Hand-over note: rehabilitation equipment firm, visit to their partner clinic

They sell to single clinics and want a body-weight support walking trainer: the patient walks on the spot while the machine carries part of the weight. They expect 30 a year, each built to order. Their present machine hangs patients in straps that hurt the groin, so therapists cut sessions short.

What it must do:
- Patients up to 100 kg. Take off any share up to two thirds of that, with the arms free and no straps between the legs.
- From a slow shuffle to 7 km/h, in half-hour sessions, ten a day.
- Stepping room 450 mm wide, 450 mm ahead of the body and 600 mm behind.
- Waist heights from 700 to 900 mm above the walking surface.
- Where the patient gets in, nothing to step over higher than 430 mm above the floor.
- The therapist must see the legs from the front and both sides.

Loads: 1,500 N from a footfall, 1,000 N from a stumbling patient on whatever holds the waist, 1,000 N from a foot on any cover beside the walking surface, and 500 N on any hand grip in any direction.

Safety: any powered part that comes down must leave the 120 mm foot gap of ISO 13854. After a stop or a power cut, one helper must get the patient out without tools.

Site: heated treatment room, floor space 2.3 x 1.4 m, machine no heavier than 350 kg. Supply is a 200 V single-phase outlet on a 20 A circuit.

Cost: they can pay about EUR 15,000 works cost per machine and won't fund tooling. Colours and details may change from order to order. Processes and suppliers are ours to choose.

# The design

## Carrying 650 N without straps

Two thirds of 100 kg is 654 N. The first question is where that force enters the body.

| Option | At the brief's limit | Verdict |
|---|---|---|
| Overhead hoist and harness | 654 N on two thigh straps of 50 x 300 mm: 22 kPa on the skin | repeats the complaint |
| Air chamber round the legs, sealed at the waist | the skirt from body (radius 130) to collar (310) crests about midway, at 220: 0.152 m²; 654 N needs 4.3 kPa | chosen |

The patient wears airtight shorts that zip into a neoprene seal. At 4.5 kPa the lift is about 684 N, if the skirt does crest midway. A relief valve opens at 5 kPa, a pressure switch trips at 5.5 kPa, and the valve passes the blower's full 2.5 m³/min at 6 kPa. So 6 kPa sizes the chamber.

## Two columns beside the patient

The waist ring must rise and fall. Estimated moving mass is 52 kg, or 510 N. With 1,000 N from a stumble, the lift carries 1.5 kN.

A single mast would stand ahead of the ring, at least 0.5 m from the waist: 1,510 x 0.5 = 755 N m in one guide, and it would block the view of the legs. Two columns share the load. Their screws stand 520 behind the waist axis, so each side takes 1,510 x 0.52 / 2 = 393 N m. With guide blocks 265 apart that is 1.5 kN a block, a light load for size-25 rails. The 80 x 40 x 3 post sees 393,000 / 13,960 = 28 MPa. The columns also carry the grab handles, and the patient steps in from the side, just ahead of them.

Stepping in means crossing 185 from the base's edge to the opening, over folded cloth. From the floor that is a long stride over a rim at 413, so a step as high as the belt, 160, stands beside the near rail. It is welded from 3 mm steel, with a non-slip mat, and two screws in upright slots hold it to the rail. A foot's 1,000 N midway along its front bends the 30 lip and 60 of the tread: 1,000 x 400 / 4 / 893 = 112 MPa. An upright inner edge holds the folds back. It rises only 40 above the tread, which leaves 125 under the lowest ring; a higher one could trap a foot.

## A lift that stays where it stops

A ball screw needs less torque but runs back if its brake fails. I take a self-locking Tr20 x 4 screw in each column, which is also cheaper. Two gearmotors of 3.1 N m give 2 x 3.1 x 2π / 0.004 x 0.33 = 3.2 kN against 1.5 kN, at 300 rpm and 20 mm/s. A 0.91 m length of 15.5 core buckles at about 7 kN; its share is 0.8 kN, or 1.1 kN when a stumble loads one side.

Air pushes the ring up and a patient pushes it down, so a pair of 6202 bearings holds each screw both ways. The housing and the upper steady bush float by 2 and are tightened where the nut leads them. Each rail lies on one seat bar, ground flat after welding. Jack screws tilt the columns until both rails are parallel; then they are shimmed, bolted and dowelled. The arms bolt to the ring through wide holes and over shims.

The stroke is 795: ring top from 375 to 1,170 above the floor. The rubber safety edge under the ring sets the lower end: it hangs 30 below the clamp ring and stops the lift at 50 N, but a foot needs 120 under it too. A stroke 30 longer would leave 92; this one leaves 122. The carriage plates reach down far enough to meet buffers and limit switches there. A fold of spare cloth under the ring feeds the way up. Each arm's cheeks pass a black channel in the column's slot, in gaps of 8.

## The walking surface

The belt is 500 wide, with rollers 1,220 apart. From the waist axis there are 542 ahead to the motor guard's lip and 684 behind. Belt friction of about 0.2 asks for 981 x 0.2 x 0.03 = 5.9 N m. A stock 1 kW DC treadmill motor gives 3.8 N m through 128:32 pulleys, rated 14 N m at the roller. That turns at 625 rpm, which is 7 km/h.

The deck is 18 mm plywood with a phenolic face. If a strip 225 wide at its free end carries 1,500 N over 585, the stress is 219,000 / 12,150 = 18 MPa. The treadmill stands on four load cells, which weigh the patient. Both axles lie in open-topped slots, so the rollers lift out for a new belt.

## Keeping the air in, and fresh

The floor pan and hollow ring are welded airtight. Eight flat cloth gores make the chamber, with five windows at the front and sides. Cords in the hems lie behind clamp strips, and spacer heads on the rivet nuts stop the clamps when 3 mm foam is squeezed to 2. The gores' lips lie flat, so their welds work in shear.

A butterfly valve stays at least half open while the belt runs, and the blower's speed holds the pressure. A pipe leads the warm air out of the hood. The belt stops if the chamber reaches 38 °C.

## Grips that take a sideways pull

The handlebar swings from upright to level and locks every 30 degrees. At 500 N x 0.34 = 170 N m, two 10 mm pins at radius 34 take 2.5 kN each, or 32 MPa in shear.

A grab handle stands 160 off the column. If its upper peg takes 500 N alone, 500 x 183 / 760 = 120 MPa in a 20 mm peg. Thin covers can't take that, so backing bars on the pegs slide into sockets on the posts.

## Thirty a year, no tooling

The cost aim rules out moulded covers and cast columns. Nearly everything is cut, bent, sawn, turned or milled from stock, so paint and details can change with each order.

| Pieces | Material | Process and what it asks |
|---|---|---|
| Base, posts, treadmill frame | S235 tube | sawn, drilled in jigs, welded |
| Ring, bridge, carriages, step | S235 plate | laser, bent, rolled or welded; tapped or machined after welding where position matters |
| Hood, column covers | aluminium 5052 | laser, bent or rolled; plain developable shapes |
| Hem strips, valve body | aluminium 6061 | sawn or milled from bar |
| Roller tubes, ends | S235, aluminium 6061 | ground; turned |
| Handlebar, grab handles | S235 tube | bent |
| Chamber | PVC-coated polyester | cut flat, high-frequency welded |
| Deck | plywood, phenolic laminate | routed |

Guides, screws, gearmotors, motor, blower, load cells, relief valve and drives are bought.

## Wires, hoses and the way out

Blower, inverter, belt drive and controller board sit under the front hood; breaker, filter, contactors and battery sit in the far column. Column wires run inside the far rail and the rear tube. Glands take wires through the chamber's front wall, and a 50 mm hose brings the air. The control box cable hangs outside the chamber in a loop. Fan and gland stand on the base, so the hood lifts off, and its earth wire then pulls off a tab.

After a power cut, a guarded switch lowers the ring from a 24 V battery: 795 / 20 = 40 s at most. An airtight zip at the rear lets the helper in. A hand vent also stops blower and belt, because it can't pass the running blower's air.

## Assembly and service

Weld and leak-test the base; fit air parts and drives; build the treadmill on its cells; clamp the chamber to ring and base. Build each column lying down, then align it and bolt its arms to the ring. Wires, covers, seal, control box, handlebar, hood and step follow. A column cover comes off with its handle at any lift height. The belt is tracked through two capped ports at the rear while it runs.

## Check against the brief

| Target | Verdict |
|---|---|
| 100 kg, two thirds off, no straps | to be tested: estimated 684 N at 4.5 kPa, close under the relief valve's 5 kPa. Arms free: only the shorts hold the body. The skirt pulls on them with 4,300 x (0.152 - 0.053) = 426 N, so their cut must be proved kind to the groin before release |
| Slow shuffle to 7 km/h | top speed met: 625 rpm, with 5.9 of 14 N m used; shuffle to be tested for even speed and for motor heat, as its fan then hardly turns |
| Ten half-hour sessions a day | to be tested, with air temperature |
| Stepping room | width met: 500. Length missed by 38 ahead and 46 behind: from a body of radius 130 there are only 412 and 554. A stout patient of 100 kg is some 330 deep, or 165 each way, so belt, chamber and base must be 38 + 46 + 2 x 35 = 154 longer, say 160; at 2.19 m the machine still fits the site |
| Waist 700 to 900 | met: ring top 215 to 1,010 above the belt |
| Step over 430 | met: rim at 413 |
| View of the legs | met: windows at front and both sides, though their tops crease at the lowest waists |
| Footfall 1,500 N | deck not shown: the plywood's grade and fatigue limit must be set against the 18 MPa, and the deck thickened if it falls short; cells to be tested |
| Stumble 1,000 N | lift met: at the collar's side, one screw takes 255 + 1,000 x 822 / 1,024 = 1,058 N of its motor's 1.6 kN; whole ring to be tested |
| Foot on a cover 1,000 N | to be tested: guard's top estimated to sink 2.7 of the 6 over the flywheel, its lip 1 of the 5 over the belt; step met by calculation; foot rails not shown: their 2 mm sheet overhangs its packer by 46, so its bending must be worked out and a support added if needed |
| Grips 500 N | lock pins met: 64 MPa if one takes it all, against 135 for mild steel in shear; pegs' screws and sockets to be tested |
| Foot gap 120 | met: 122 between the rubber edge and the foot rails, 125 between the ring and the step's edge |
| Helper, no tools | no tool needed, once the stop button is turned back; one helper's handling to be tested |
| 2.3 x 1.4 m | met: 2.03 x 1.34 m, with the step |
| 350 kg | the pieces add up to about 310 kg, without the cables; to be weighed |
| 200 V, 20 A | missed with plain rectifiers: 2,800 W is 14 A only at power factor 1. Below 0.7, common with them, it passes 20 A, so a choke or corrector must be sized for both drives |
| EUR 15,000, no tooling | not costed; served by stock sections, flat cloth, plain screws and the stock motor |

Weak spots, all still open:
- From the step the patient still crosses 185 of seal, ring and folded cloth, and can fall there. The upper folds may also drop over the step's low edge on to its tread; to be tried with the ring down. Unless that rules out both, a firm flap on the step must cover folds, ring and seal up to the opening, stay under 430, and fold away before the lift moves.
- A footfall on a corner may put 190 kg on a 200 kg cell. The longer deck adds to that, so it must be recalculated and a larger cell chosen if it passes 200.
- Aligning two columns costs fitting time on every machine, which the works cost must include.

The model below has neither the drives' correction nor the extra length yet. Next:
1. Try the step with the ring down; this holds up the machine's release.
2. Size the drives' correction, which holds it up too.
3. Lengthen belt, chamber and base before any of them is released.
4. Cost parts and fitting against the EUR 15,000 before release.
5. Prove the shorts' cut, and settle deck, foot rails and load cells, before release too.

design.py (build123d, millimetres) builds the pieces and their assembly, and ends with product, the parts list, where each made piece names the folder of its shop programs. Its other words: bodies: what moves as one, the first standing still; joins: how the copies of a body hold; joints: a tree, each at 0 in the pose drawn; stops: copies that meet at the end of a range; couples: gears, screws, belts and cables; cables: drawn only; order: each copy with the way it comes from, and how far; show: about six seconds of the product at work; slings: cloth or cord fast to two bodies; carries: the load of its use; yearly: how many are made in a year; spec: the ratings, loads, sizes and flows of such a product; drives: what moves each axis; tools: tool points with their payload; unit: two parts of one bought reducer or screw. Part 1 of 6:

FILE: design.py
"""Body-weight support walking trainer: a treadmill in an air chamber, under a waist ring that two columns lift."""
import copy
import functools
import math

from build123d import *

# x runs across toward the near column, y to the rear from the columns' front faces, z up from the floor.

UP, DOWN, OUT, IN, REAR, FRONT = (0, 0, 1), (0, 0, -1), (1, 0, 0), (-1, 0, 0), (0, 1, 0), (0, -1, 0)
SUB = Mode.SUBTRACT
PITCH = {3: 0.5, 4: 0.7, 5: 0.8, 6: 1, 8: 1.25, 10: 1.5, 12: 1.75}
CLEAR = {3: 3.4, 4: 4.5, 5: 5.5, 6: 6.6, 8: 9, 10: 11, 12: 13.5}
SUNK_HEAD = {10: 22.4}  # ISO 10642
FINE, G_PITCH = 1.5, 25.4 / 11  # pitch of glands, switches, plungers and vent valve; of pipe threads
LEAD_IN, TIGHT = 0.5, 0.02
CLINCH = {4: 5.4}  # holes for self-clinching nuts in sheet
RIVET_NUT, RIVET_HEAD_D = {4: 6, 6: 9}, 12  # holes for rivet nuts in tube
FIT_GAP, FOAM_W, FOAM_T = 2, 20, 3  # hood and covers stand clear of their weldments, on foam tape

# Base
HALF, FLOOR_GAP = 425, 10
RAIL_W, RAIL_H, RAIL_WALL, REAR_WALL, THIN_WALL = 45, 75, 2.3, 3, 2
BASE_TOP, WELL = FLOOR_GAP + RAIL_H, HALF - RAIL_W
RAIL_X, RAIL_Z = HALF - RAIL_W / 2, FLOOR_GAP + RAIL_H / 2
BASE_FRONT, BASE_REAR, RAIL_CAP_T = -1540, 480, 3  # the ends of the base
PAN_T, PAN_TOP = 1.5, 17
WALL_T, WALL_Y, WALL_FLANGE = 4, -1075, 40  # front wall of the pressure pan
RIB_W, RIB_H, RIB_YS = 50, 20, (-780, -470, -160, 150)
RIGGER_W, RIGGER_H, RIGGER_WALL, RIGGER_L, RIGGER_YS, PAD_T = 40, 60, 3, 190, (80, 385), 8  # outriggers under the columns
FOOT_SHIM = (35, 30, 1)  # under each of a column's bolts, picked to suit
PAD_TOP = BASE_TOP - FOOT_SHIM[2]
FOOT_YS, RIGGER_FOOT_X, GLIDE_H, BOSS_D, BOSS_L = (-1450, -600), 585, 5, 20, 20
PLUG_Y, PLUG_Z, PLUG_D = -140, 30, 20
DUCT_D, DUCT_HOOD_Y, DUCT_COLUMN_Y, DUCT_REAR_Y = 30, -1190, 240, BASE_REAR - RAIL_W / 2  # cable ways
INLET_X, SWITCH_X, INLET_D, INLET_HOLES = -230, -300, 24, ((-9.5, 12), (9.5, -12))
HEM_W, HEM_T, HEM_HOLE, CLOTH, TWO_PLY, KEDER_D = 20, 6, RIVET_HEAD_D + 0.5, 1, 2, 6  # the cloth's hems end in a cord behind their clamps
GASKET_T, GASKET_GAP, SPACER_H = 3, 2, 4  # closed-cell foam, squeezed by a third when the clamps seat on the rivet nuts' heads
HEM_X, HEM_FRONT, HEM_REAR = HALF - 2, WALL_Y - WALL_FLANGE + 2, BASE_REAR - 2
HEM_Z, HEM_TOP, HEM_LEDGE = BASE_TOP + GASKET_GAP, BASE_TOP + SPACER_H, 5
HEM_MID_X, HEM_END_YS = HEM_X - KEDER_D - HEM_W / 2, (HEM_FRONT + KEDER_D + HEM_W / 2, HEM_REAR - KEDER_D - HEM_W / 2)
HEM_MID_Y = (HEM_FRONT + HEM_REAR) / 2
HEM_SIDE_YS = [HEM_MID_Y + 136 * k for k in range(-5, 6)]
HEM_END_XS = [-HEM_MID_X, *(132 * (k - 2.5) for k in range(6)), HEM_MID_X]
HEM_HOLES = [(s * HEM_MID_X, y) for s in (1, -1) for y in HEM_SIDE_YS] + [(x, y) for y in HEM_END_YS for x in HEM_END_XS]
STEP_T, STEP_Y, STEP_L, STEP_Z, STEP_EDGE, STEP_LIP = 3, -370, 400, 159, 197, 30  # the step beside the near rail; its edge stays 120 clear of the lowest ring
STEP_X, STEP_CHEEK_L, STEP_BACK_Z, STEP_SLOT = (HALF + STEP_T, 705), 270, (25, 65), 8  # it stands on the floor, however the base is levelled
STEP_SCREWS, STEP_TRIM, STEP_MAT, STEP_MAT_X = ((-500, 45), (-240, 45)), (8, 10, 3), (240, 360, 1), 570

# Columns
COL_W, COL_L, COL_TOP, COL_R, SKIN_T, CAP_T, CAP_EDGE = 210, 480, 1350, 50, 2, 6, 4
COL_IN, COL_OUT, FRAME_INSET, FACE_INSET = HALF + SKIN_T, HALF + COL_W, SKIN_T + FIT_GAP, SKIN_T + 1.5
SLOT_Y, SLOT_W, SLOT_Z = 80, 110, (215, 1275)
TICK_Y, TICK_L, TICK_W, TICK_TOP, TICK_PITCH, TICKS = 14, 12, 3, 1220, 25, 31
STRIP_W, STRIP_D, STRIP_ZS, STRIP_SCREW_Y = 94, 30, (198, 1292), 30
FOOT_T, HEAD_T, HEAD_Z = 6, 6, 1325  # the frame inside
FOOT_TOP = BASE_TOP + FOOT_T
POST_L, POST_MID = HEAD_Z - FOOT_TOP, (HEAD_Z + FOOT_TOP) / 2
GUIDE_X, SEAT_T, POST_W, POST_D, POST_WALL = 520, 7.5, 40, 80, 3
SEAT_BAR = (30, 8)  # a guide's seat is one bar, ground flat in one pass once the column is welded; the rail is clocked straight on it as its screws are tightened
POST_X = GUIDE_X + SEAT_T
STAY, STAY_WALL = 40, 2  # the rear post
ANGLE_X, ANGLE_Y, ANGLE_T = 35, 20, 2
COVER_SCREW_X, COVER_SCREWS = 445, [167 * (k - 3.5) for k in range(8)]
FACE_SCREWS = (-595, 0, 595)
FOOT_BOLTS = ((505, 28), (590, 28), (450, 135), (600, 135), (490, 432), (590, 432))
FOOT_DOWELS, DOWEL_D = ((600, 200), (450, 300)), 8
FOOT_JACKS = ((548, 24), (450, 200), (600, 270), (540, 431))  # they tilt a column until the two rails are parallel within 0.1; it is then shimmed, bolted and dowelled
FOOT_WINDOW = (468, 588, 152, 415)
TIE_D, TIE_WALL, TIE_Y, TIE_Z, TIE_PLUG_D, TIE_PLUG_L = 35, 2.5, 385, 1305, 30, 20
HANDLE_D, HANDLE_WALL, HANDLE_X, HANDLE_OUT, HANDLE_TOP, HANDLE_KNEE, HANDLE_SLANT, HANDLE_R = 25, 2, 525, 160, 1165, 845, 40, 45
HANDLE_LOW = HANDLE_KNEE - HANDLE_OUT * math.tan(math.radians(HANDLE_SLANT))
HANDLE_PLUG_L, HANDLE_FOOT_L, SLEEVE_D, PEG_ZS = 22, 35, 30, (HANDLE_TOP, HANDLE_LOW)
PEG_D, PEG_THREAD, PEG_COLLAR = 20, 14, (32, 14)  # set collars, DIN 705, keep the grab handles' pegs in the cover
PEG_SOCKET, PEG_SOCKET_X, PEG_SLOT = (20, 40, 2.5), (-38, 60), PEG_D + 2  # slotted sockets on the post
BACKER_T, BACKER_H, BACKER_X, BACKER_NOSE = 14, 32, (PEG_SOCKET_X[0], 52), (5, 3)  # a backing bar on each peg slides with the cover into its socket, and takes a sideways pull
SOCKET_Y = SLOT_Y - POST_D / 2 - PEG_SOCKET[0] / 2
PEG_L = SOCKET_Y - BACKER_T / 2
VENT_AT, VENT_D, VENT_H, VENT_HOLE = (-495, 410), 115, 19, 63

# Lift
LIFT_DOWN, LIFT_UP, LEAD = 565, 230, 4  # the lowest ring's rubber edge stays 120 above the foot rails, clear of a foot (ISO 13854)
GUIDE_W, GUIDE_H, GUIDE_L, GUIDE_PITCH, GUIDE_SEAT = 23, 22, 1200, 60, 13  # size-25 profile rail, ISO 12090
GUIDE_HOLES = [GUIDE_PITCH * (k + 0.5) for k in range(-10, 10)]
BLOCK_W, BLOCK_L, BLOCK_H, BLOCK_HOLES, BLOCK_ZS = 48, 84, 40, 35, (760, 1025)
BUMPER_D, BUMPER_H, BUMPER_AT = 25, 25, (472, 42)
CARRIAGE_T, CARRIAGE_Y, CHEEK_T, BLOCK_PAD = 10, (36, 140), 5, (48, 56, 3)
CARRIAGE_X = GUIDE_X - BLOCK_H - BLOCK_PAD[2] - CARRIAGE_T
CARRIAGE_Z = (FOOT_TOP + BUMPER_H + LIFT_DOWN, HEAD_Z - BUMPER_H - LIFT_UP)
ARM_W, ARM_TIP, ARM_TOP, ARM_BOLT_X, ARM_BOLT_ZS, LUG_T, LUG_TIP = 107, 372, 1030, 394, (920, 1000), 12, 418
ARM_HOLE, SHIM_T, ARM_WASHER_T = 14.5, 2, 2.5  # holes and shims take up what welding leaves, so that the guides run free
SCREW_X, SCREW_Y, SCREW_D, JOURNAL_D = 512, 190, 20, 15
NUT_D, NUT_L, NUT_FLANGE, NUT_FLANGE_T, NUT_PCD, NUT_SHELF_W = 30, 44, 52, 12, 41, 76
SHELF_Z, SHELF_T, GUSSET_X, GUSSET_L, GUSSET_H = 360, 6, 556, 105, 64
HOUSING_D, HOUSING_H, HOUSING_PCD, HOUSING_CAP_T, HOUSING_NECK = 66, 26, 52, 4, 29
FLOAT = 2  # housing and steady bush can shift so far, and are tightened where the nut leads them at each end of the stroke
THRUST = (15, 35, 11)  # bearing 6202
HOUSING_TOP = SHELF_Z + SHELF_T + HOUSING_H
THRUST_Z = HOUSING_TOP - 2 * THRUST[2]
THRUST_NUT, THRUST_PITCH = (22, 6, 21), 1  # its flats, their height and its collar; it alone clamps the inner rings
THRUST_NUT_Z = SHELF_Z - THRUST_NUT[1]
GEAR_D, GEAR_H, GEAR_OFFSET, GEAR_HUB_D, GEAR_BORE, GEAR_SPACER = 90, 64, 38, 21, 12, (70, 10)
GEAR_TOP, GEAR_PLAY = SHELF_Z - GEAR_SPACER[1], 2  # the hollow shaft floats on its key, so far clear of the nut, and takes no thrust
GEAR_Z, GEAR_HUB_Z, HAND_KEY = GEAR_TOP - GEAR_H / 2, GEAR_TOP - GEAR_H - 2, (8, 10)  # with the brake released, a hexagon key in its top winds a screw by hand
STEADY_D, STEADY_FLANGE, STEADY_T, STEADY_PCD, STEADY_WASHER_T = 56, 90, 6, 74, 2
SENSOR, SENSOR_L, SENSOR_GAP, SENSOR_XS, SENSOR_ZS = 18, 75, 3, (538, 550), (-586, 586)
DRIVER, DRIVER_Z = (60, 120, 30), 215

# Waist ring, bridge and seal
RING_R, RING_Y, RING_TOP, RING_DEPTH, RING_REAR = 355, -378, 940, 50, 125
RING_T = 2.5
RING_LOW = RING_TOP - RING_DEPTH
WAIST_Y, COLLAR_R, COLLAR_T, COLLAR_TOP, BEAD_D, SEAL_T, WAIST_R, CORD_D = -330, 310, 2, 975, 8, 3, 240, 16
SHORTS_R, SHORTS_Z, SHORTS_LEG, WAIST_ZIP_H = 130, (770, 820, 953), (63, 58), 12
ZIP_SLIDER, ZIP_SLIDER_ANGLES = (16, 26, 8), (-75, -29)  # the waist zip's two sliders
CORD_R, CORD_Z, CORD_GAP, CORD_NECK, SPLICE_L = COLLAR_R + SEAL_T + CORD_D / 2, 954, 9, 13, 25  # the rope's ends stand so many degrees apart when it is tight
TAIL_Y, TAIL_D, TAIL_BEND, TAIL_END, BUCKLE_L, BUCKLE_PITCH = -315, 12, 9, 780, 20, 15  # the buckle sits on one end of the rope, and the tail draws the other toward it
CLAMP_R, CLAMP_T, CLAMP_PCD, CLAMP_SCREWS = (286, 310), 6, 596, 16
EDGE_H, EDGE_R, REAR_EDGE = 30, 10, (340, 100, 124)  # safety edges under the clamp ring and the deck's rear; they switch at 50 N and give 15 more
BRIDGE_T, BRIDGE_R, BRIDGE_EDGE, BRIDGE_SLOPE, BRIDGE_SIDE, BRIDGE_DEPTH = 5, 50, (-30, 1132), 17, 162, 290
BRIDGE_X = RING_R + BRIDGE_T
BRIDGE_HOLE, BRIDGE_HOLE_R, LEG_SCREW = (67, 1042), 43, (70, 987)
DESK_PAD = (600, 112, 2)
BLEED_Y, BLEED_POST_D, BLEED_POST_H, BLEED_BODY_H, BLEED_LEVER = 80, 45, 35, 28, 105
BLEED_THREAD, BLEED_BORE, BLEED_WINDOW = 36, 30, (20, 16)
BLEED_SWITCH = (44, 24, 4, 24)  # as the hand vent opens, its switch stops the blower and lets the butterfly spring open
COLLAR_HOLE, COLLAR_HOLE_ANGLES = 25, (78, 90, 102)  # air reaches it through the hollow ring
WIRE_D, GROMMET_D, LOOM_D, LOOM_PITCH, LOOM_AT = 3, 8, 20, 4, (-30, -676)  # four leads run in the hollow ring, through sealing grommets, to the control box
VENT_LEAD_AT, EDGE_LEAD_AT, EDGE_LEAD_ANGLE, PROBE_ANGLE = (62, BLEED_Y), (90, 65), 292, 250
LOOM_XS, RING_MID = [(k - 1.5) * LOOM_PITCH for k in range(4)], RING_LOW + RING_DEPTH / 2

# Handlebar and control box
PIVOT_Y, PIVOT_Z, SHAFT_D, BUSH_D, BUSH_FLANGE = -688, 985, 20, 24, (28, 2)
STAND_X, STAND_T, STAND_R, STAND_FOOT, STAND_FOOT_T, STAND_SCREWS = 112, 18, 34, 36, 10, ((-20, -18), (-20, 18))
STAND_PAD_X, STAND_PAD_Y, STAND_PAD_T = 106, -656, 8  # under the ring's top
INDEX_R, INDEX_D, INDEX_HOLE, INDEX_STEP, PLUNGER_THREAD, STAND_LOBE_R, DISC_LOBE_W = 34, 10, 10.2, 30, 16, 13, 22
BAR_SWING, STOP_PIN_R, STOP_PIN_D = 90, 20, 6  # from upright to level, away from the walker
DISC_D, DISC_T, DISC_X = 64, 10, STAND_X + STAND_T + 0.5
HUB_D, HUB_L, HUB_SOCKET, HUB_SEAT = 48, 50, 28, 16
BAR_D, BAR_WALL, BAR_L, BAR_R, BAR_LEAN, GRIP_D = 32, 2, 340, 48, 30, 36
BAR_X = DISC_X + DISC_T + HUB_SOCKET
CASE_W, CASE_L, CASE_D, CASE_T, CASE_SIDE_T, CASE_LEAN, CASE_AT = 180, 198, 62, 3, 2, 36, (-771, 995)
CASE_BAR_D = 10
CASE_BARS = [(u, w) for u in (CASE_T + CASE_BAR_D / 2, CASE_L - CASE_T - CASE_BAR_D / 2) for w in (CASE_T + CASE_BAR_D / 2, CASE_D - CASE_T - CASE_BAR_D / 2)]
SCREEN_U, SCREEN_CUT, SCREEN_HOLES = 78, (128, 98), (144, 100)  # the face of the box
STOP_U, STOP_HOLE, CASE_GLAND, BUTTON_XS = 170, 22.5, (58, 36), (0, -55, 55)  # stop button; reset button and lift switch
BRACKET_W, BRACKET_T, BRACKET_UP, BRACKET_REAR, BRACKET_SCREWS = 140, 5, 60, -690, [(x, u) for x in (-45, 45) for u in (18, 50)]
RED_KNOB, BLACK_KNOB = (0, -708), (55, -708)
TABLET, TABLET_AT, TABLET_TURN, TABLET_LEAN = (236, 180, 12), (553, 240), 57, 12

# Chamber: eight plain gores, from the front centre round the near side to the rear centre, each with its bearing from +x; the slack cloth's creases are left off
PANELS = {"front": -90, "front corner": -40, "side": 0, "rear corner": 30, "door": 90}
GORE_TOP, FRONT_KNEE, REAR_KNEE, SHOULDER, KNEE_R = 850, 235, 175, 260, 20
GORES = {  # each stands upright from its foot, and runs straight through these (height, reach from the waist's axis); the front ones step in over the motor guard
    "front": ((FRONT_KNEE, 752), (SHOULDER, 640), (GORE_TOP, 363)),
    "front corner": ((FRONT_KNEE, 740), (SHOULDER, 665), (GORE_TOP, 349)),
    "side": ((REAR_KNEE, 392), (GORE_TOP, 349)),
    "rear corner": ((REAR_KNEE, 698), (GORE_TOP, 349)),
    "door": ((REAR_KNEE, 777), (GORE_TOP, 354)),
}
GORE_FEET, GORE_HEADS = ([line[k][1] for line in GORES.values()] for k in (0, -1))
LIP_EDGES = [WAIST_Y - HEM_FRONT, 824, HEM_X, 767, HEM_REAR - WAIST_Y]
TAPE_W, TAPE_T = 40, 0.5  # a tape laps each seam from inside
CHAMBER_TOP, LIP, TUCK_W, TUCK_TOP, TUCK_DEPTH = RING_LOW - SPACER_H, 22, 8, 883, 115  # the spare cloth for the lift's way up hangs inside, under the ring
# Windows: their panels, their middles (across the panel, height), lean, width, length; the far ones
WINDOWS, WINDOW_LAP = {"front": ("front", 0, 528, 0, 400, 530), "side": ("side", -95, 525, -12, 350, 470), "quarter": ("side", 245, 430, 22, 220, 440)}, 12
ZIP_Z, ZIP_L, ZIP_W, ZIP_T, SLIT_L, SLIT_W = 545, 660, 40, 2, 620, 6  # the door
KEY_PORT_D, KEY_PORT_Z = 20, 128  # the belt is tracked through them while it runs

ROLLER_D, ROLLER_L, ROLLER_YS, ROLLER_Z = 60, 560, (-866, 354), 128  # the drive in front; the belt runs out from under its guard, and off free over the idler
ROLLER_PIPE, ROLLER_BORE, ROLLER_SEAT_L, CROWN, CROWN_L = (60.3, 3.2), 54.4, 25, 0.3, 120
ROLL_BEARING = (20, 42, 12)  # bearing 6004
END_L, END_SPIGOT_L, END_GRIP, END_NECK, END_PLAY, SPACER = 24, 22, 0.06, 34, 0.2, (25, 2)
BELT_W, BELT_T = 500, 1.6
SIDE_X, SIDE_T, SIDE_Y, SIDE_Z, SIDE_EARS = 310, 4, (-1068, 410), (75, 135), ((-803, 166), (317, 161))
AXLE_HALF, AXLE_SLOT, TAKE_UP, TAKE_UP_X, TAKE_UP_T, TAKE_UP_GAP = 336, ROLL_BEARING[0] + 0.3, (-8, 20), 325, 8, 32
CROSS_W, CROSS_H, CROSS_YS = 40, 20, (-1011, -959, -673, -203, 277)
LEDGE_W, LEDGE_H, LEDGE_Y = 35, SIDE_Z[1] - SIDE_Z[0], (-793, 299)  # a closed tube: the deck bears inside the side plates and the load cells outside, which twists it
SIDE_WINDOW, SIDE_WINDOWS, SIDE_WINDOW_PITCH = (260, 40, 10), 3, 280
TAKE_UP_GUSSET, TAKE_UP_GUSSET_Z = (20, 160), 108  # it bridges the idler's slot, from the lug to the ledge
DECK_T, DECK_FACE_T, DECK_X, DECK_Y, DECK_NOSE_X = 18, 1, 325, (-830, 316), 252
DECK_TOP = ROLLER_Z + ROLLER_D / 2
TREAD_X, TREAD_Y, TREAD_T, TREAD_LIP, TREAD_Z = (262, 356), (LEDGE_Y[0], SIDE_Y[1] + 1), 2, 26, SIDE_EARS[1][1]  # the foot rails run on over the idler's ends
DECK_SCREW_X, DECK_SCREW_YS = SIDE_X - LEDGE_W / 2, [sum(TREAD_Y) / 2 + 450 * k for k in (-1, 0, 1)]
CUSHION_L, CUSHION_T = 80, DECK_TOP - DECK_FACE_T - DECK_T - SIDE_Z[1]
PULLEY_D, PULLEY_W = 128, 20
PULLEY_MID = ROLLER_L / 2 + END_L - PULLEY_W / 2
V_RIBS, V_PITCH, V_DEPTH, V_ANGLE, V_ROOT, DRIVE_BELT_T = 6, 2.34, 2, 40, 0.5, 2  # J section, ISO 9982
MOTOR_Y, MOTOR_Z, MOTOR_D, MOTOR_X, MOTOR_SHAFT_D, MOTOR_PLATE_T, MOTOR_FOOT_T = -985, 142, 100, (-6, 224), 16, 6, 7
MOTOR_FOOT_X, MOTOR_FOOT_Y, MOTOR_SLOT = (39, 189), 80, 14  # the motor's own x points to the far side
ENCODER_D, ENCODER_L, ENCODER_EAR, ENCODER_SHAFT_D, ENCODER_SCREWS = 56, 24, 3, 8, [(MOTOR_X[0], y, 0) for y in (-34, 34)]
MOTOR_BOLTS = [(x, y) for x in (MOTOR_FOOT_X[0] + 15, MOTOR_FOOT_X[1] - 15) for y in (-62, 62)]
FLY_D, FLY_W, FLY_X, FLY_HUB_D, FLY_HUB_L, FLY_L, PINION_D = 130, 28, 232, 45, 14, 74, 32
FLY_SLOTS, FLY_SLOT_W, FLY_SLOT_DEPTH, FLY_SLOT_R = 8, 16, 10, 34  # the vanes between them draw air through the motor
GUARD_T, GUARD_R, GUARD_TOP, GUARD_LIP, GUARD_LOW, GUARD_SCREWS = 3, 4, 216, 164, 95, ((-1043, 156), (-828, 156))
GUARD_FRONT, GUARD_REAR, GUARD_EAR_X, GUARD_EAR_Y = SIDE_Y[0] - GUARD_T - 0.5, ROLLER_YS[0] - 6, 264, LEDGE_Y[0] - 1
GUARD_RELIEF_Y, GUARD_VENT, GUARD_VENTS, GUARD_VENT_PITCH, GUARD_VENT_AT = GUARD_REAR - GUARD_R - 2 * GUARD_T, (60, 6), 14, 14, (-200, 150)
CELL, CELL_BOSS, CELL_X, CELL_SCREW_XS, CELL_PAD = (130, 30, 22), 3, 343, (242, 266), (60, 40, 6)
CELL_YS = (RIB_YS[0], RIB_YS[-1])
MOUNT_D, MOUNT_H, CELL_BRACKET_T = 30, 25, 6
CELL_SEAT = PAN_TOP + RIB_H + CELL_PAD[2]
CELL_TOP = CELL_SEAT + CELL_BOSS + CELL[2]

# Hood, and the air and drives under it
HOOD_T, HOOD_TOP_T, HOOD_REAR, HOOD_FRONT, HOOD_LOW, HOOD_HIGH, HOOD_SLOPE = 2, 3, -1116, -1545, 45, 426, 8
HOOD_HALF, HOOD_FOAM_L, HOOD_NOTCH = HALF + FIT_GAP, 380, 28
HOOD_GROOVES, GROOVE_DEPTH, HOOD_SCREW_YS, HOOD_SCREW_Z, HOOD_GLAND = [122 * (k - 2.5) for k in range(6)], 1, (-1490, -1325, -1160), 65, (-1220, 115)
HOOD_RIB, HOOD_RIB_ZS = 30, (110, 250)  # the filled chamber leans on the hood's back
FAN, FAN_T, FAN_HOLES, FAN_AT = 120, 25, 105, (-1400, 230)
FAN_BRACKET_X, FAN_BRACKET_T, FAN_BRACKET_FOOT, FAN_MARGIN = 3 - HALF, 2, 37, 10  # fan and gland stand on the base, so that the hood lifts off free of their leads
FAN_BRACKET_SCREWS = [(-400, y) for y in (-1440, -1260)]
PORT_Z, PORT_D, PORT_SCREWS, PORT_GASKET_T, PORT_GAP = 48, 40, 42, 2, 1.6  # the studs' collars leave the gasket squeezed by a fifth
AIR_X, AIR_D, AIR_STUB_L, HOSE_Y = 105, 50, 65, (-1210, -1105)
SCOOP_W, SCOOP_T, SCOOP_PATH = 70, 2, [(-1070, PAN_TOP), (-1056, PAN_TOP), (-1038, 72)]  # it turns the fresh air up into the motor guard
VALVE_X, RELIEF_X, VALVE, VALVE_L, VALVE_SHAFT_D, VALVE_FLAT, VALVE_DISC, ACTUATOR_L, ACTUATOR_SCREWS = 10, 280, 56, 50, 8, 0.5, (39.2, 1.5), 42, ((-14, -12), (14, 12))
VALVE_Y = WALL_Y - WALL_T - PORT_GAP - VALVE_L / 2
EXHAUST_D, EXHAUST_WALL, EXHAUST_SEAT, PRESSURE_SWITCH_X = 45, 2, 8, 200  # the warm air that the bleed valve lets off is led out of the hood
POWER_GLAND_X, GLAND_XS, TAP_XS = -110, (-150, -186, -222, -258, -294), (-326, -352)
BLOWER_Y, BLOWER_DROP, BLOWER_R, BLOWER_W, BLOWER_INLET = -1345, 140, 160, 70, 59.6  # its inlet is threaded G2
BLOWER_Z = PORT_Z + BLOWER_DROP
SKID, SKID_BOSS_D, SKID_HOLE, SKID_XS = (30, 250, 20), 16, 95, (190, 330, -355, -75)
SKID_TOP = PAN_TOP + SKID[2]
PANEL_T, DRIVE_PANEL = 3, (-372, -58, -1486, -1222)
INVERTER, INVERTER_AT = (68, 128, 130), (-296, -1418)
BELT_DRIVE, BELT_DRIVE_AT = (110, 128, 60), (-170, -1418)
SOCKETS = {"encoder": (65, 38), "cell 1": (29, 38), "cell 2": (-7, 38), "cell 3": (-43, 38), "cell 4": (-79, 38), "supply": (-88, 16), "safety": (-88, -10), "lift bus": (-88, -35),
           "valve": (86, 32), "console": (86, -16), "pressure switch": (86, 16), "fan": (-36, -44), "belt bus": (45, -44), "blower bus": (-62, -44), "pressure 1": (-62, 4), "pressure 2": (-62, -18)}
BOARD, BOARD_CORNER, BOARD_AT, BOARD_HOLES, PILLAR_H = (200, 110, 1.6), 3, (-215, -1285), [(x, y) for x in (-95, 0, 95) for y in (-50, 50)], 10
POWER_PANEL, POWER_PANEL_ZS = (240, 462, 372, 1200), (530, 800, 1130)
BATTERY, BATTERY_AT = (145, 125, 108), (312, 440)
BREAKER, BREAKER_AT = (36, 100, 70), (305, 560)
FILTER, FILTER_AT = (50, 120, 45), (434, 660)
CONTACTOR, CONTACTOR_ATS = (45, 100, 85), ((305, 730), (355, 730))
RELAY, RELAY_AT = (22.5, 100, 110), (258, 730)
SUPPLY, SUPPLY_AT = (115, 215, 50), (303, 950)
UPS, UPS_AT = (45, 110, 75), (434, 895)
FUSES, FUSES_AT = (40, 100, 50), (434, 1020)
LIFT_CONTACTOR, LIFT_CONTACTOR_AT = (45, 100, 70), (434, 1140)
RELEASE, RELEASE_AT = (36, 90, 70), (305, 1130)
UNIT_PILLAR = 95  # breaker and release switch stand on pillars and reach through the cover
EARTH_POINTS = [(434, 520), (452, 520), (416, 520), (452, 585)]  # from the base, to the column, to its cover, to the supply
EARTH_LUG, EARTH_WASHER_T, STUD_FLANGE, UNIT_FOOT, UNIT_EAR = (20, 0.8), 0.5, (12, 1), 3, 6
EARTH_YS = [y for y, _ in EARTH_POINTS]
COVER_STUD, HOOD_STUD = (EARTH_YS[2], 160), (-340, 340)


# ---------------------------------------------------------------- features

def sin(angle):
    return math.sin(math.radians(angle))


def cos(angle):
    return math.cos(math.radians(angle))


def ring_of(diameter, count, start=0.0):
    return [(diameter / 2 * cos(start + 360 * k / count), diameter / 2 * sin(start + 360 * k / count)) for k in range(count)]


def corners(width, length):
    return [(x * width / 2, y * length / 2) for x in (-1, 1) for y in (-1, 1)]


def about(centre, points):
    return [(centre[0] + x, centre[1] + y) for x, y in points]


def area(x0, x1, y0, y1, radius=0, mode=Mode.ADD):
    with Locations(((x0 + x1) / 2, (y0 + y1) / 2)):
        if radius:
            RectangleRounded(x1 - x0, y1 - y0, radius, mode=mode)
        else:
            Rectangle(x1 - x0, y1 - y0, mode=mode)


def outline(*points, mode=Mode.ADD):
    """A polygon in the sketch, whichever way round its corners are given."""
    turn = sum(a[0] * b[1] - b[0] * a[1] for a, b in zip(points, points[1:] + points[:1]))
    Polygon(*(points if turn > 0 else points[::-1]), align=None, mode=mode)


def pierce(d, points):
    with Locations(*points):
        Circle(d / 2, mode=SUB)


def block(x0, x1, y0, y1, z0, z1, mode=Mode.ADD):
    with Locations((x0, y0, z0)):
        Box(x1 - x0, y1 - y0, z1 - z0, align=Align.MIN, mode=mode)


def rod(d, points, way, length, mode=Mode.ADD):
    with Locations(*[Plane(p, z_dir=way) for p in points]):
        Cylinder(d / 2, length, align=(Align.CENTER, Align.CENTER, Align.MIN), mode=mode)


def drill(d, points, way, depth):
    rod(d, points, way, depth, SUB)


def tap(size, points, way, depth):
    """A blind thread, and its core hole two pitches deeper."""
    drill(size, points, way, depth)
    drill(round(size - PITCH[size], 1), points, way, depth + 2 * PITCH[size])


def turned(points):
    """The half section (radius, z) of a round piece."""
    with BuildSketch(Plane.XZ) as section:
        outline(*points)
    return section.sketch


def tube_section(plane, width, height, wall):
    with BuildSketch(plane) as section:
        RectangleRounded(width, height, 1.5 * wall)
        RectangleRounded(width - 2 * wall, height - 2 * wall, 0.5 * wall, mode=SUB)
    return section.sketch


def fold_radii(points, radius, thickness):
    """The radii at the path's corners, and those on the sheet's other face."""
    to_left = [(b[0] - a[0]) * (c[1] - b[1]) > (b[1] - a[1]) * (c[0] - b[0]) for a, b, c in zip(points, points[1:], points[2:])]
    return [radius + thickness * left for left in to_left], [radius + thickness * (not left) for left in to_left]


def folded(plane, points, radius, thickness):
    """The section of a sheet that lies on the left of the path, bent with that inside radius."""
    path = [Vector(*p) for p in points]
    ways = [(b - a).normalized() for a, b in zip(path, path[1:])]
    lefts = [Vector(-w.Y, w.X) for w in ways]
    mitres = [lefts[0], *((a + b) / (1 + a.dot(b)) for a, b in zip(lefts, lefts[1:])), lefts[-1]]
    other = [p + m * thickness for p, m in zip(path, mitres)]
    with BuildSketch(plane) as section:
        with BuildLine():
            for line, radii in zip((path, other), fold_radii(points, radius, thickness)):
                FilletPolyline(*line, radius=radii)
            Line(path[0], other[0])
            Line(path[-1], other[-1])
        make_face()
    return section.sketch


def swept_tube(plane, points, radius, d, bore):
    with BuildPart() as tube:
        with BuildLine(plane) as path:
            FilletPolyline(*points, radius=radius)
        start = plane.from_local_coords(points[0])
        with BuildSketch(Plane(start, z_dir=plane.from_local_coords(points[1]) - start)):
            Circle(d / 2)
            Circle(bore / 2, mode=SUB)
        sweep(path=path.wire())
    return tube.part


def bar(d, length, bore=0):
    """A sawn round, along z from 0."""
    with BuildPart() as piece:
        with BuildSketch():
            Circle(d / 2)
            if bore:
                Circle(bore / 2, mode=SUB)
        extrude(amount=length)
    return piece.part


# ---------------------------------------------------------------- base

def base_rail(side):
    """Along y about its own axis; side 1 is the near one."""
    top, out = RAIL_H / 2, side * RAIL_W / 2
    with BuildPart() as rail:
        extrude(tube_section(Plane.XZ.offset(RAIL_CAP_T - BASE_REAR), RAIL_W, RAIL_H, RAIL_WALL), BASE_REAR - BASE_FRONT - 2 * RAIL_CAP_T, dir=FRONT)
        drill(RIVET_NUT[6], [(side * (HEM_MID_X - RAIL_X), y, top) for y in (*HEM_SIDE_YS, *HEM_END_YS)], DOWN, RAIL_WALL)
        drill(BOSS_D, [(0, y, -top) for y in FOOT_YS], UP, RAIL_WALL)
        drill(RIVET_NUT[4], [(out, y, HOOD_SCREW_Z - RAIL_Z) for y in HOOD_SCREW_YS], (-side, 0, 0), RAIL_WALL)
        drill(PLUG_D, [(out, PLUG_Y, PLUG_Z - RAIL_Z)], (-side, 0, 0), RAIL_WALL)
        drill(DUCT_D, [(out, DUCT_REAR_Y, 0)], (-side, 0, 0), RAIL_W)
        if side > 0:
            drill(RIVET_NUT[4], [(out, y, z - RAIL_Z) for y, z in STEP_SCREWS], IN, RAIL_WALL)
        if side < 0:
            drill(DUCT_D, [(out, DUCT_COLUMN_Y, 0)], OUT, RAIL_WALL)
            drill(DUCT_D, [(-out, DUCT_HOOD_Y, 0)], IN, RAIL_WALL)
            drill(RIVET_NUT[4], [(x + RAIL_X, y, top) for x, y in FAN_BRACKET_SCREWS], DOWN, RAIL_WALL)
    return rail.part


def make_near_rail():
    return base_rail(1)


def make_far_rail():
    return base_rail(-1)


def make_rear_tube():
    with BuildPart() as tube:
        extrude(tube_section(Plane.YZ, RAIL_W, RAIL_H, REAR_WALL), WELL, both=True)
        drill(RIVET_NUT[6], [(x, HEM_END_YS[1] - DUCT_REAR_Y, RAIL_H / 2) for x in HEM_END_XS[1:-1]], DOWN, REAR_WALL)
        for middle in (INLET_X, SWITCH_X):  # D-size panel cut-outs
            drill(INLET_D, [(middle, RAIL_W / 2, 0)], FRONT, REAR_WALL)
            drill(3, [(middle - x, RAIL_W / 2, z) for x, z in INLET_HOLES], FRONT, REAR_WALL)
    return tube.part


def make_front_tube():
    with BuildPart() as tube:
        extrude(tube_section(Plane.YZ, RAIL_W, RAIL_H, THIN_WALL), WELL, both=True)
        drill(EXHAUST_D + 1, [(VALVE_X, RAIL_W / 2, PORT_Z - RAIL_Z)], FRONT, RAIL_W)
    return tube.part


def make_rail_cap():
    with BuildPart() as cap:
        with BuildSketch():
            RectangleRounded(RAIL_W, RAIL_H, 1.5 * RAIL_WALL)
        extrude(amount=RAIL_CAP_T)
    return cap.part


def make_floor_pan():
    with BuildPart() as pan:
        with BuildSketch():
            area(-WELL, WELL, BASE_FRONT + RAIL_W, BASE_REAR - RAIL_W)
        extrude(amount=PAN_T)
    return pan.part


def make_front_wall():
    """Its inner face is y = 0."""
    with BuildPart() as wall:
        extrude(folded(Plane.YZ, [(0, PAN_TOP), (0, BASE_TOP), (-WALL_FLANGE, BASE_TOP)], WALL_T, WALL_T), WELL, both=True)
        drill(RIVET_NUT[6], [(x, HEM_END_YS[0] - WALL_Y, BASE_TOP) for x in HEM_END_XS[1:-1]], DOWN, WALL_T)
        drill(AIR_D - 4, [(AIR_X, 0, PORT_Z)], FRONT, WALL_T)
        drill(PORT_D, [(x, 0, PORT_Z) for x in (VALVE_X, RELIEF_X)], FRONT, WALL_T)
        drill(16, [(POWER_GLAND_X, 0, PORT_Z)], FRONT, WALL_T)
        drill(12, [(x, 0, PORT_Z) for x in (*GLAND_XS, PRESSURE_SWITCH_X)], FRONT, WALL_T)
        drill(5, [(x, 0, PORT_Z) for x in TAP_XS], FRONT, WALL_T)
    return wall.part


def make_air_stub():
    return bar(AIR_D, AIR_STUB_L, AIR_D - 4)


def make_air_scoop():
    with BuildPart() as scoop:
        extrude(folded(Plane.YZ, SCOOP_PATH, SCOOP_T, SCOOP_T), SCOOP_W / 2, both=True)
    return scoop.part


def make_pan_rib():
    with BuildPart() as rib:
        extrude(tube_section(Plane.YZ, RIB_W, RIB_H, THIN_WALL), WELL, both=True)
        drill(CLEAR[6], [(s * x, 0, RIB_H / 2) for s in (1, -1) for x in CELL_SCREW_XS], DOWN, THIN_WALL)
    return rib.part


def make_cell_pad():
    with BuildPart() as pad:
        with BuildSketch():
            with Locations((sum(CELL_SCREW_XS) / 2, 0)):
                RectangleRounded(*CELL_PAD[:2], 4)
            pierce(6, [(x, 0) for x in CELL_SCREW_XS])
        extrude(amount=CELL_PAD[2])
    return pad.part


def make_outrigger():
    with BuildPart() as rigger:
        extrude(tube_section(Plane.YZ, RIGGER_W, RIGGER_H, RIGGER_WALL), RIGGER_L, dir=OUT)
        drill(BOSS_D, [(RIGGER_FOOT_X - HALF, 0, -RIGGER_H / 2)], UP, RIGGER_WALL)
    return rigger.part


def make_column_pad():
    with BuildPart() as pad:
        with BuildSketch() as plan:
            area(HALF, HALF + RIGGER_L, 10, 448)
            fillet(plan.vertices().group_by(Axis.X)[-1], 20)
            area(*FOOT_WINDOW, 15, SUB)
            pierce(10, FOOT_BOLTS)
            pierce(12, [BUMPER_AT])
            pierce(DOWEL_D - TIGHT, FOOT_DOWELS)
        extrude(amount=PAD_T)
    return pad.part


def make_foot_boss():
    return bar(BOSS_D, BOSS_L, 10)


def make_skid():
    with BuildPart() as skid:
        extrude(tube_section(Plane.XZ, SKID[0], SKID[2], THIN_WALL), SKID[1] / 2, both=True)
        drill(SKID_BOSS_D, [(0, s * SKID_HOLE, SKID[2] / 2) for s in (1, -1)], DOWN, THIN_WALL)
    return skid.part


def make_skid_boss():
    return bar(SKID_BOSS_D, SKID[2] - THIN_WALL, 8)


def make_hem_gasket():
    inset = KEDER_D + HEM_W + 4
    with BuildPart() as gasket:
        with BuildSketch():
            hem_outline()
            area(inset - HEM_X, HEM_X - inset, HEM_FRONT + inset, HEM_REAR - inset, 5, SUB)
        extrude(amount=GASKET_T)
    return gasket.part


def hem_strip(length, places):
    with BuildPart() as strip:
        Box(length, HEM_W, HEM_T, align=(Align.CENTER, Align.CENTER, Align.MIN))
        drill(CLEAR[6], [(x, 0, HEM_T) for x in places], DOWN, HEM_T)
    return strip.part


def make_side_hem_strip():
    return hem_strip(HEM_END_YS[1] - HEM_END_YS[0] - HEM_W - 1, [y - HEM_MID_Y for y in HEM_SIDE_YS])


def make_end_hem_strip():
    return hem_strip(2 * HEM_MID_X + HEM_W - 4, HEM_END_XS)


def make_step_tread():
    """Upright edge, tread and front lip in one sheet, along y about its middle."""
    (first, last), under = STEP_X, STEP_Z - STEP_T
    path = [(first, STEP_EDGE), (first, under), (last - STEP_T, under), (last - STEP_T, under - STEP_LIP)]
    with BuildPart() as tread:
        extrude(folded(Plane.XZ, path, STEP_T, STEP_T), STEP_L / 2, both=True)
    return tread.part


def make_step_cheek():
    """In (x, z)."""
    with BuildPart() as cheek:
        with BuildSketch():
            area(STEP_X[0], STEP_X[0] + STEP_CHEEK_L, STEP_TRIM[2], STEP_Z - STEP_T)
        extrude(amount=STEP_T)
    return cheek.part


def make_step_back():
    """In (y, z)."""
    with BuildPart() as back:
        with BuildSketch():
            area(STEP_Y - STEP_L / 2, STEP_Y + STEP_L / 2, *STEP_BACK_Z)
            with Locations(*STEP_SCREWS):
                SlotCenterToCenter(STEP_SLOT, CLEAR[4], rotation=90, mode=SUB)
        extrude(amount=STEP_T)
    return back.part


# ---------------------------------------------------------------- columns (drawn for the near side)

def column_plan(inset):
    with BuildSketch() as plan:
        area(COL_IN, COL_OUT - inset, inset, COL_L - inset)
        fillet(plan.vertices().group_by(Axis.X)[-1], COL_R - inset)
    return plan.sketch


def make_foot_plate():
    with BuildPart() as plate:
        with BuildSketch():
            add(column_plan(FRAME_INSET))
            area(*FOOT_WINDOW, 15, SUB)
            area(472, 560, 446, 469, 8, SUB)  # cable way
            pierce(CLEAR[10], FOOT_BOLTS)
            pierce(DOWEL_D + TIGHT, FOOT_DOWELS)
            pierce(8, FOOT_JACKS)
            pierce(6, [BUMPER_AT])
        extrude(amount=FOOT_T)
    return plate.part


def make_head_plate():
    with BuildPart() as plate:
        with BuildSketch():
            add(column_plan(FRAME_INSET))
            area(GUIDE_X - BLOCK_H - 4, GUIDE_X - 1, SLOT_Y - BLOCK_W / 2 - 3, SLOT_Y + BLOCK_W / 2 + 3, 3, SUB)  # the blocks go on through it
            area(475, 612, 245, 455, 25, SUB)
            area(580, 614, 55, 220, 15, SUB)
            area(437, 463, 120, 350, 12, SUB)
            pierce(STEADY_D + 2 * FLOAT, [(SCREW_X, SCREW_Y)])
            pierce(5, about((SCREW_X, SCREW_Y), ring_of(STEADY_PCD, 3)))
            pierce(6, [BUMPER_AT])
        extrude(amount=HEAD_T)
    return plate.part


def make_post():
    """About its own middle; turned end over end it serves the far column."""
    with BuildPart() as post:
        extrude(tube_section(Plane.XY, POST_W, POST_D, POST_WALL), POST_L / 2, both=True)
        drill(CLEAR[6], [(-POST_W / 2, 0, z) for z in GUIDE_HOLES], OUT, POST_WALL)  # room for the tap
        drill(3, [(x - POST_X - POST_W / 2, POST_D / 2, z) for x in SENSOR_XS for z in SENSOR_ZS], FRONT, POST_WALL)
    return post.part


def make_guide_seat():
    """The rail lies on x = 0."""
    with BuildPart() as seat:
        Box(SEAT_T, SEAT_BAR[0], GUIDE_L, align=(Align.MIN, Align.CENTER, Align.CENTER))
        drill(6, [(0, 0, z) for z in GUIDE_HOLES], OUT, SEAT_T)
    return seat.part


def make_peg_socket():
    """Along x, from the peg's axis; its slot is open toward the outside."""
    (depth, height, wall), (first, last) = PEG_SOCKET, PEG_SOCKET_X
    with BuildPart() as socket:
        extrude(tube_section(Plane.YZ.offset(first), depth, height, wall), last - first, dir=OUT)
        with BuildSketch(Plane.XZ.offset(depth / 2)):
            with Locations((last, 0)):
                SlotCenterToCenter(2 * last, PEG_SLOT)
        extrude(amount=-wall, mode=SUB)
    return socket.part


def make_rear_post():
    with BuildPart() as post:
        extrude(tube_section(Plane.XY.offset(FOOT_TOP), STAY, STAY, STAY_WALL), POST_L)
        drill(CLEAR[10], [(-STAY / 2, 0, TIE_Z)], OUT, STAY_WALL)
        drill(20, [(STAY / 2, 0, TIE_Z)], IN, STAY_WALL)  # way in for the tie bar's screw
        drill(RIVET_NUT[4], [(STAY / 2, 0, DRIVER_Z + z) for _, z in ears(DRIVER)], IN, STAY_WALL)
        drill(RIVET_NUT[4], [(STAY / 2, 0, z) for z in POWER_PANEL_ZS], IN, STAY_WALL)
    return post.part


def make_edge_angle():
    with BuildPart() as angle:
        with BuildSketch():
            outline((0, 0), (ANGLE_X, 0), (ANGLE_X, ANGLE_T), (ANGLE_T, ANGLE_T), (ANGLE_T, ANGLE_Y), (0, ANGLE_Y))
        extrude(amount=POST_L / 2, both=True)
        drill(CLINCH[4], [(COVER_SCREW_X - COL_IN, 0, z) for z in COVER_SCREWS], REAR, ANGLE_T)
        drill(CLINCH[4], [(0, TICK_Y - FRAME_INSET, z) for z in FACE_SCREWS], OUT, ANGLE_T)
    return angle.part


def make_bearing_shelf():
    left, right, first = CARRIAGE_X + CARRIAGE_T + 3, POST_X + POST_W, SLOT_Y + POST_D / 2
    with BuildPart() as shelf:
        with BuildSketch():
            outline((left + 12, first), (right, first), (right, 235), (COL_IN + STAY, TIE_Y - STAY / 2), (COL_IN + 6, TIE_Y - STAY / 2), (COL_IN + 6, 320), (left - 10, 240), (left - 10, 160))
            pierce(HOUSING_NECK + 3, [(SCREW_X, SCREW_Y)])
            pierce(6 + 2 * FLOAT, about((SCREW_X, SCREW_Y), ring_of(HOUSING_PCD, 4, 45)))
        extrude(amount=SHELF_T)
    return shelf.part


def make_shelf_gusset():
    with BuildPart() as gusset:
        with BuildSketch():
            outline((0, 0), (GUSSET_L, 0), (GUSSET_L, SHELF_T), (SHELF_T, GUSSET_H), (0, GUSSET_H))
        extrude(amount=SHELF_T)
    return gusset.part


STRIP_SCREWS = [(SLOT_Y + s * STRIP_SCREW_Y, z) for z in STRIP_ZS for s in (1, -1)]


def make_inner_face():
    """In (y, z); turned over it serves the far column."""
    with BuildPart() as face:
        with BuildSketch():
            area(FACE_INSET, COL_L - FACE_INSET, BASE_TOP, COL_TOP)
            area(SLOT_Y - SLOT_W / 2, SLOT_Y + SLOT_W / 2, *SLOT_Z, 3, SUB)
            with Locations(*[(TICK_Y, TICK_TOP - k * TICK_PITCH) for k in range(TICKS)]):
                Rectangle(TICK_L, TICK_W, mode=SUB)  # height scale, cut through so that paint can't fill it
            pierce(CLEAR[4], [(y, POST_MID + z) for y in (TICK_Y, COL_L - TICK_Y) for z in FACE_SCREWS] + STRIP_SCREWS)
            pierce(CLEAR[10], [(TIE_Y, TIE_Z)])
        extrude(amount=SKIN_T)
    return face.part


def make_slot_strip():
    """A channel that hides the guide; the arm's cheeks pass on either side, in gaps of 8 that no finger gets through."""
    first, last = SLOT_Y - STRIP_W / 2, SLOT_Y + STRIP_W / 2
    with BuildPart() as strip:
        extrude(folded(Plane.XY.offset(STRIP_ZS[0] - 12), [(STRIP_D, last), (0, last), (0, first), (STRIP_D, first)], SKIN_T, SKIN_T), STRIP_ZS[1] - STRIP_ZS[0] + 24, dir=UP)
        drill(CLINCH[4], [(0, y, z) for y, z in STRIP_SCREWS], OUT, SKIN_T)
    return strip.part


def column_cover(side):
    path = [(HALF, 0), (COL_OUT, 0), (COL_OUT, COL_L), (HALF, COL_L)]
    with BuildPart() as cover:
        extrude(folded(Plane.XY.offset(FLOOR_GAP), path, COL_R - SKIN_T, SKIN_T), COL_TOP - CAP_T - FLOOR_GAP, dir=UP)
        drill(CLEAR[4], [(COVER_SCREW_X, 0, POST_MID + z) for z in COVER_SCREWS], REAR, COL_L)
        drill(PEG_D + 1, [(HANDLE_X, 0, z) for z in PEG_ZS], REAR, SKIN_T)
        if side < 0:
            drill(4, [(COL_OUT, *COVER_STUD)], IN, SKIN_T)
            with BuildSketch(Plane.YZ.offset(COL_OUT)):
                for size, place in RAISED_UNITS:
                    with Locations(place):
                        RectangleRounded(size[0] + 3, size[1] - 4 * UNIT_EAR - 25, 1.5)
            extrude(amount=-SKIN_T, mode=SUB)
            mirror(about=Plane.YZ, mode=Mode.REPLACE)
    return cover.part


def make_near_cover():
    return column_cover(1)


def make_far_cover():
    return column_cover(-1)


def column_cap(vent, rounded=True):
    with BuildPart() as cap:
        extrude(column_plan(0), CAP_T)
        if rounded:
            fillet([e for e in cap.edges().group_by(Axis.Z)[-1] if e.center().X > COL_IN + 1], CAP_EDGE)
        if vent:
            drill(VENT_HOLE, [(-VENT_AT[0], COL_L - VENT_AT[1], CAP_T)], DOWN, CAP_T)
    return cap.part


def make_near_cap():
    return column_cap(False)


def make_far_cap():
    return column_cap(True)


def handle_path(short):
    """The grab handle's centre line in (y, z); it ends that far short of the cover."""
    return [(-HANDLE_PLUG_L, HANDLE_TOP), (-HANDLE_OUT, HANDLE_TOP), (-HANDLE_OUT, HANDLE_KNEE), (-short * cos(HANDLE_SLANT), HANDLE_LOW + short * sin(HANDLE_SLANT))]


def make_grab_handle():
    return swept_tube(Plane.YZ, handle_path(HANDLE_FOOT_L), HANDLE_R, HANDLE_D, HANDLE_D - 2 * HANDLE_WALL)


def make_handle_plug():
    return bar(HANDLE_D, HANDLE_PLUG_L)


def make_handle_foot():
    """Along z from the middle of its mitred face."""
    mitre = Plane((0, 0, 0), x_dir=OUT, z_dir=(0, sin(HANDLE_SLANT), cos(HANDLE_SLANT)))
    with BuildPart() as foot:
        rod(HANDLE_D, [(0, 0, HANDLE_FOOT_L)], DOWN, 2 * HANDLE_FOOT_L)
        split(bisect_by=mitre)
    return foot.part


def peg_section():
    return [(0, 0), (PEG_D / 2, 0), (PEG_D / 2, PEG_L), (0, PEG_L)]


def make_handle_peg():
    with BuildPart() as peg:
        revolve(turned(peg_section()), Axis.Z)
        tap(10, [(0, 0, PEG_L)], DOWN, PEG_THREAD)
    return peg.part

def make_handle_backer():
    """Along x, about the peg's axis; its nose leads it into the socket."""
    (first, last), (length, taper), half = BACKER_X, BACKER_NOSE, BACKER_T / 2
    with BuildPart() as backer:
        with BuildSketch():
            outline((first, taper - half), (first + length, -half), (last, -half), (last, half), (first + length, half), (first, half - taper))
        extrude(amount=BACKER_H / 2, both=True)
        with Locations(Plane((0, half, 0), z_dir=REAR)):
            CounterSinkHole(CLEAR[10] / 2, SUNK_HEAD[10] / 2, counter_sink_angle=90)
    return backer.part


def make_tie_bar():
    return bar(TIE_D, 2 * HALF, TIE_D - 2 * TIE_WALL)


def make_tie_plug():
    return bar(TIE_PLUG_D, TIE_PLUG_L, 10)


# ---------------------------------------------------------------- lift

def make_carriage_plate():
    """In (y, z)."""
    (low, high), (first, second), arm, last = CARRIAGE_Z, CARRIAGE_Y, SLOT_Y - ARM_W / 2, SCREW_Y + NUT_SHELF_W / 2
    with BuildPart() as plate:
        with BuildSketch():
            outline((first, low), (second, low), (second, high - 70), (last, high - 30), (last, high), (arm, high), (arm, RING_LOW - 10), (first, RING_LOW - 30))
            area(first + 22, second - 26, BLOCK_ZS[0] + 40, BLOCK_ZS[1] - 40, 20, SUB)
            pierce(CLEAR[6], [p for z in BLOCK_ZS for p in about((SLOT_Y, z), corners(BLOCK_HOLES, BLOCK_HOLES))])
        extrude(amount=CARRIAGE_T)
    return plate.part


def block_pad(thickness):
    with BuildPart() as pad:
        with BuildSketch():
            Rectangle(*BLOCK_PAD[:2])
            pierce(CLEAR[6], corners(BLOCK_HOLES, BLOCK_HOLES))
        extrude(amount=thickness)
    return pad.part


def make_block_pad():
    """Both pads of a carriage are milled to one plane once it is welded."""
    return block_pad(BLOCK_PAD[2])


def make_arm_cheek():
    """In (x, z)."""
    with BuildPart() as cheek:
        with BuildSketch() as side:
            area(ARM_TIP, CARRIAGE_X, RING_LOW, ARM_TOP)
            fillet(side.vertices().group_by(Axis.X)[0], 6)
            pierce(ARM_HOLE, [(ARM_BOLT_X, z) for z in ARM_BOLT_ZS])
        extrude(amount=CHEEK_T)
    return cheek.part


def make_arm_shim():
    """In (x, z); its thickness is picked to suit."""
    with BuildPart() as shim:
        with BuildSketch():
            area(ARM_TIP, LUG_TIP - 2, ARM_BOLT_ZS[0] - 20, ARM_BOLT_ZS[1] + 20, 6)
            pierce(ARM_HOLE, [(ARM_BOLT_X, z) for z in ARM_BOLT_ZS])
        extrude(amount=SHIM_T)
    return shim.part


def make_nut_shelf():
    with BuildPart() as shelf:
        with BuildSketch() as plan:
            area(CARRIAGE_X + CARRIAGE_T - SCREW_X, NUT_SHELF_W / 2 - 4, -NUT_SHELF_W / 2, NUT_SHELF_W / 2)
            fillet(plan.vertices().group_by(Axis.X)[-1], 15)
            pierce(NUT_D + 0.6, [(0, 0)])
            pierce(5, ring_of(NUT_PCD, 4, 45))
        extrude(amount=CARRIAGE_T)
    return shelf.part


def housing_section():
    seat, neck, rim, c = THRUST[1] / 2, HOUSING_NECK / 2, HOUSING_D / 2, LEAD_IN
    floor = HOUSING_H - 2 * THRUST[2]
    return [(neck, 0), (rim - c, 0), (rim, c), (rim, HOUSING_H - c), (rim - c, HOUSING_H), (seat + c, HOUSING_H), (seat, HOUSING_H - c), (seat, floor), (neck, floor)]


def make_thrust_housing():
    with BuildPart() as housing:
        revolve(turned(housing_section()), Axis.Z)
        drill(CLEAR[6], [(x, y, HOUSING_H) for x, y in ring_of(HOUSING_PCD, 4, 45)], DOWN, HOUSING_H)
    return housing.part
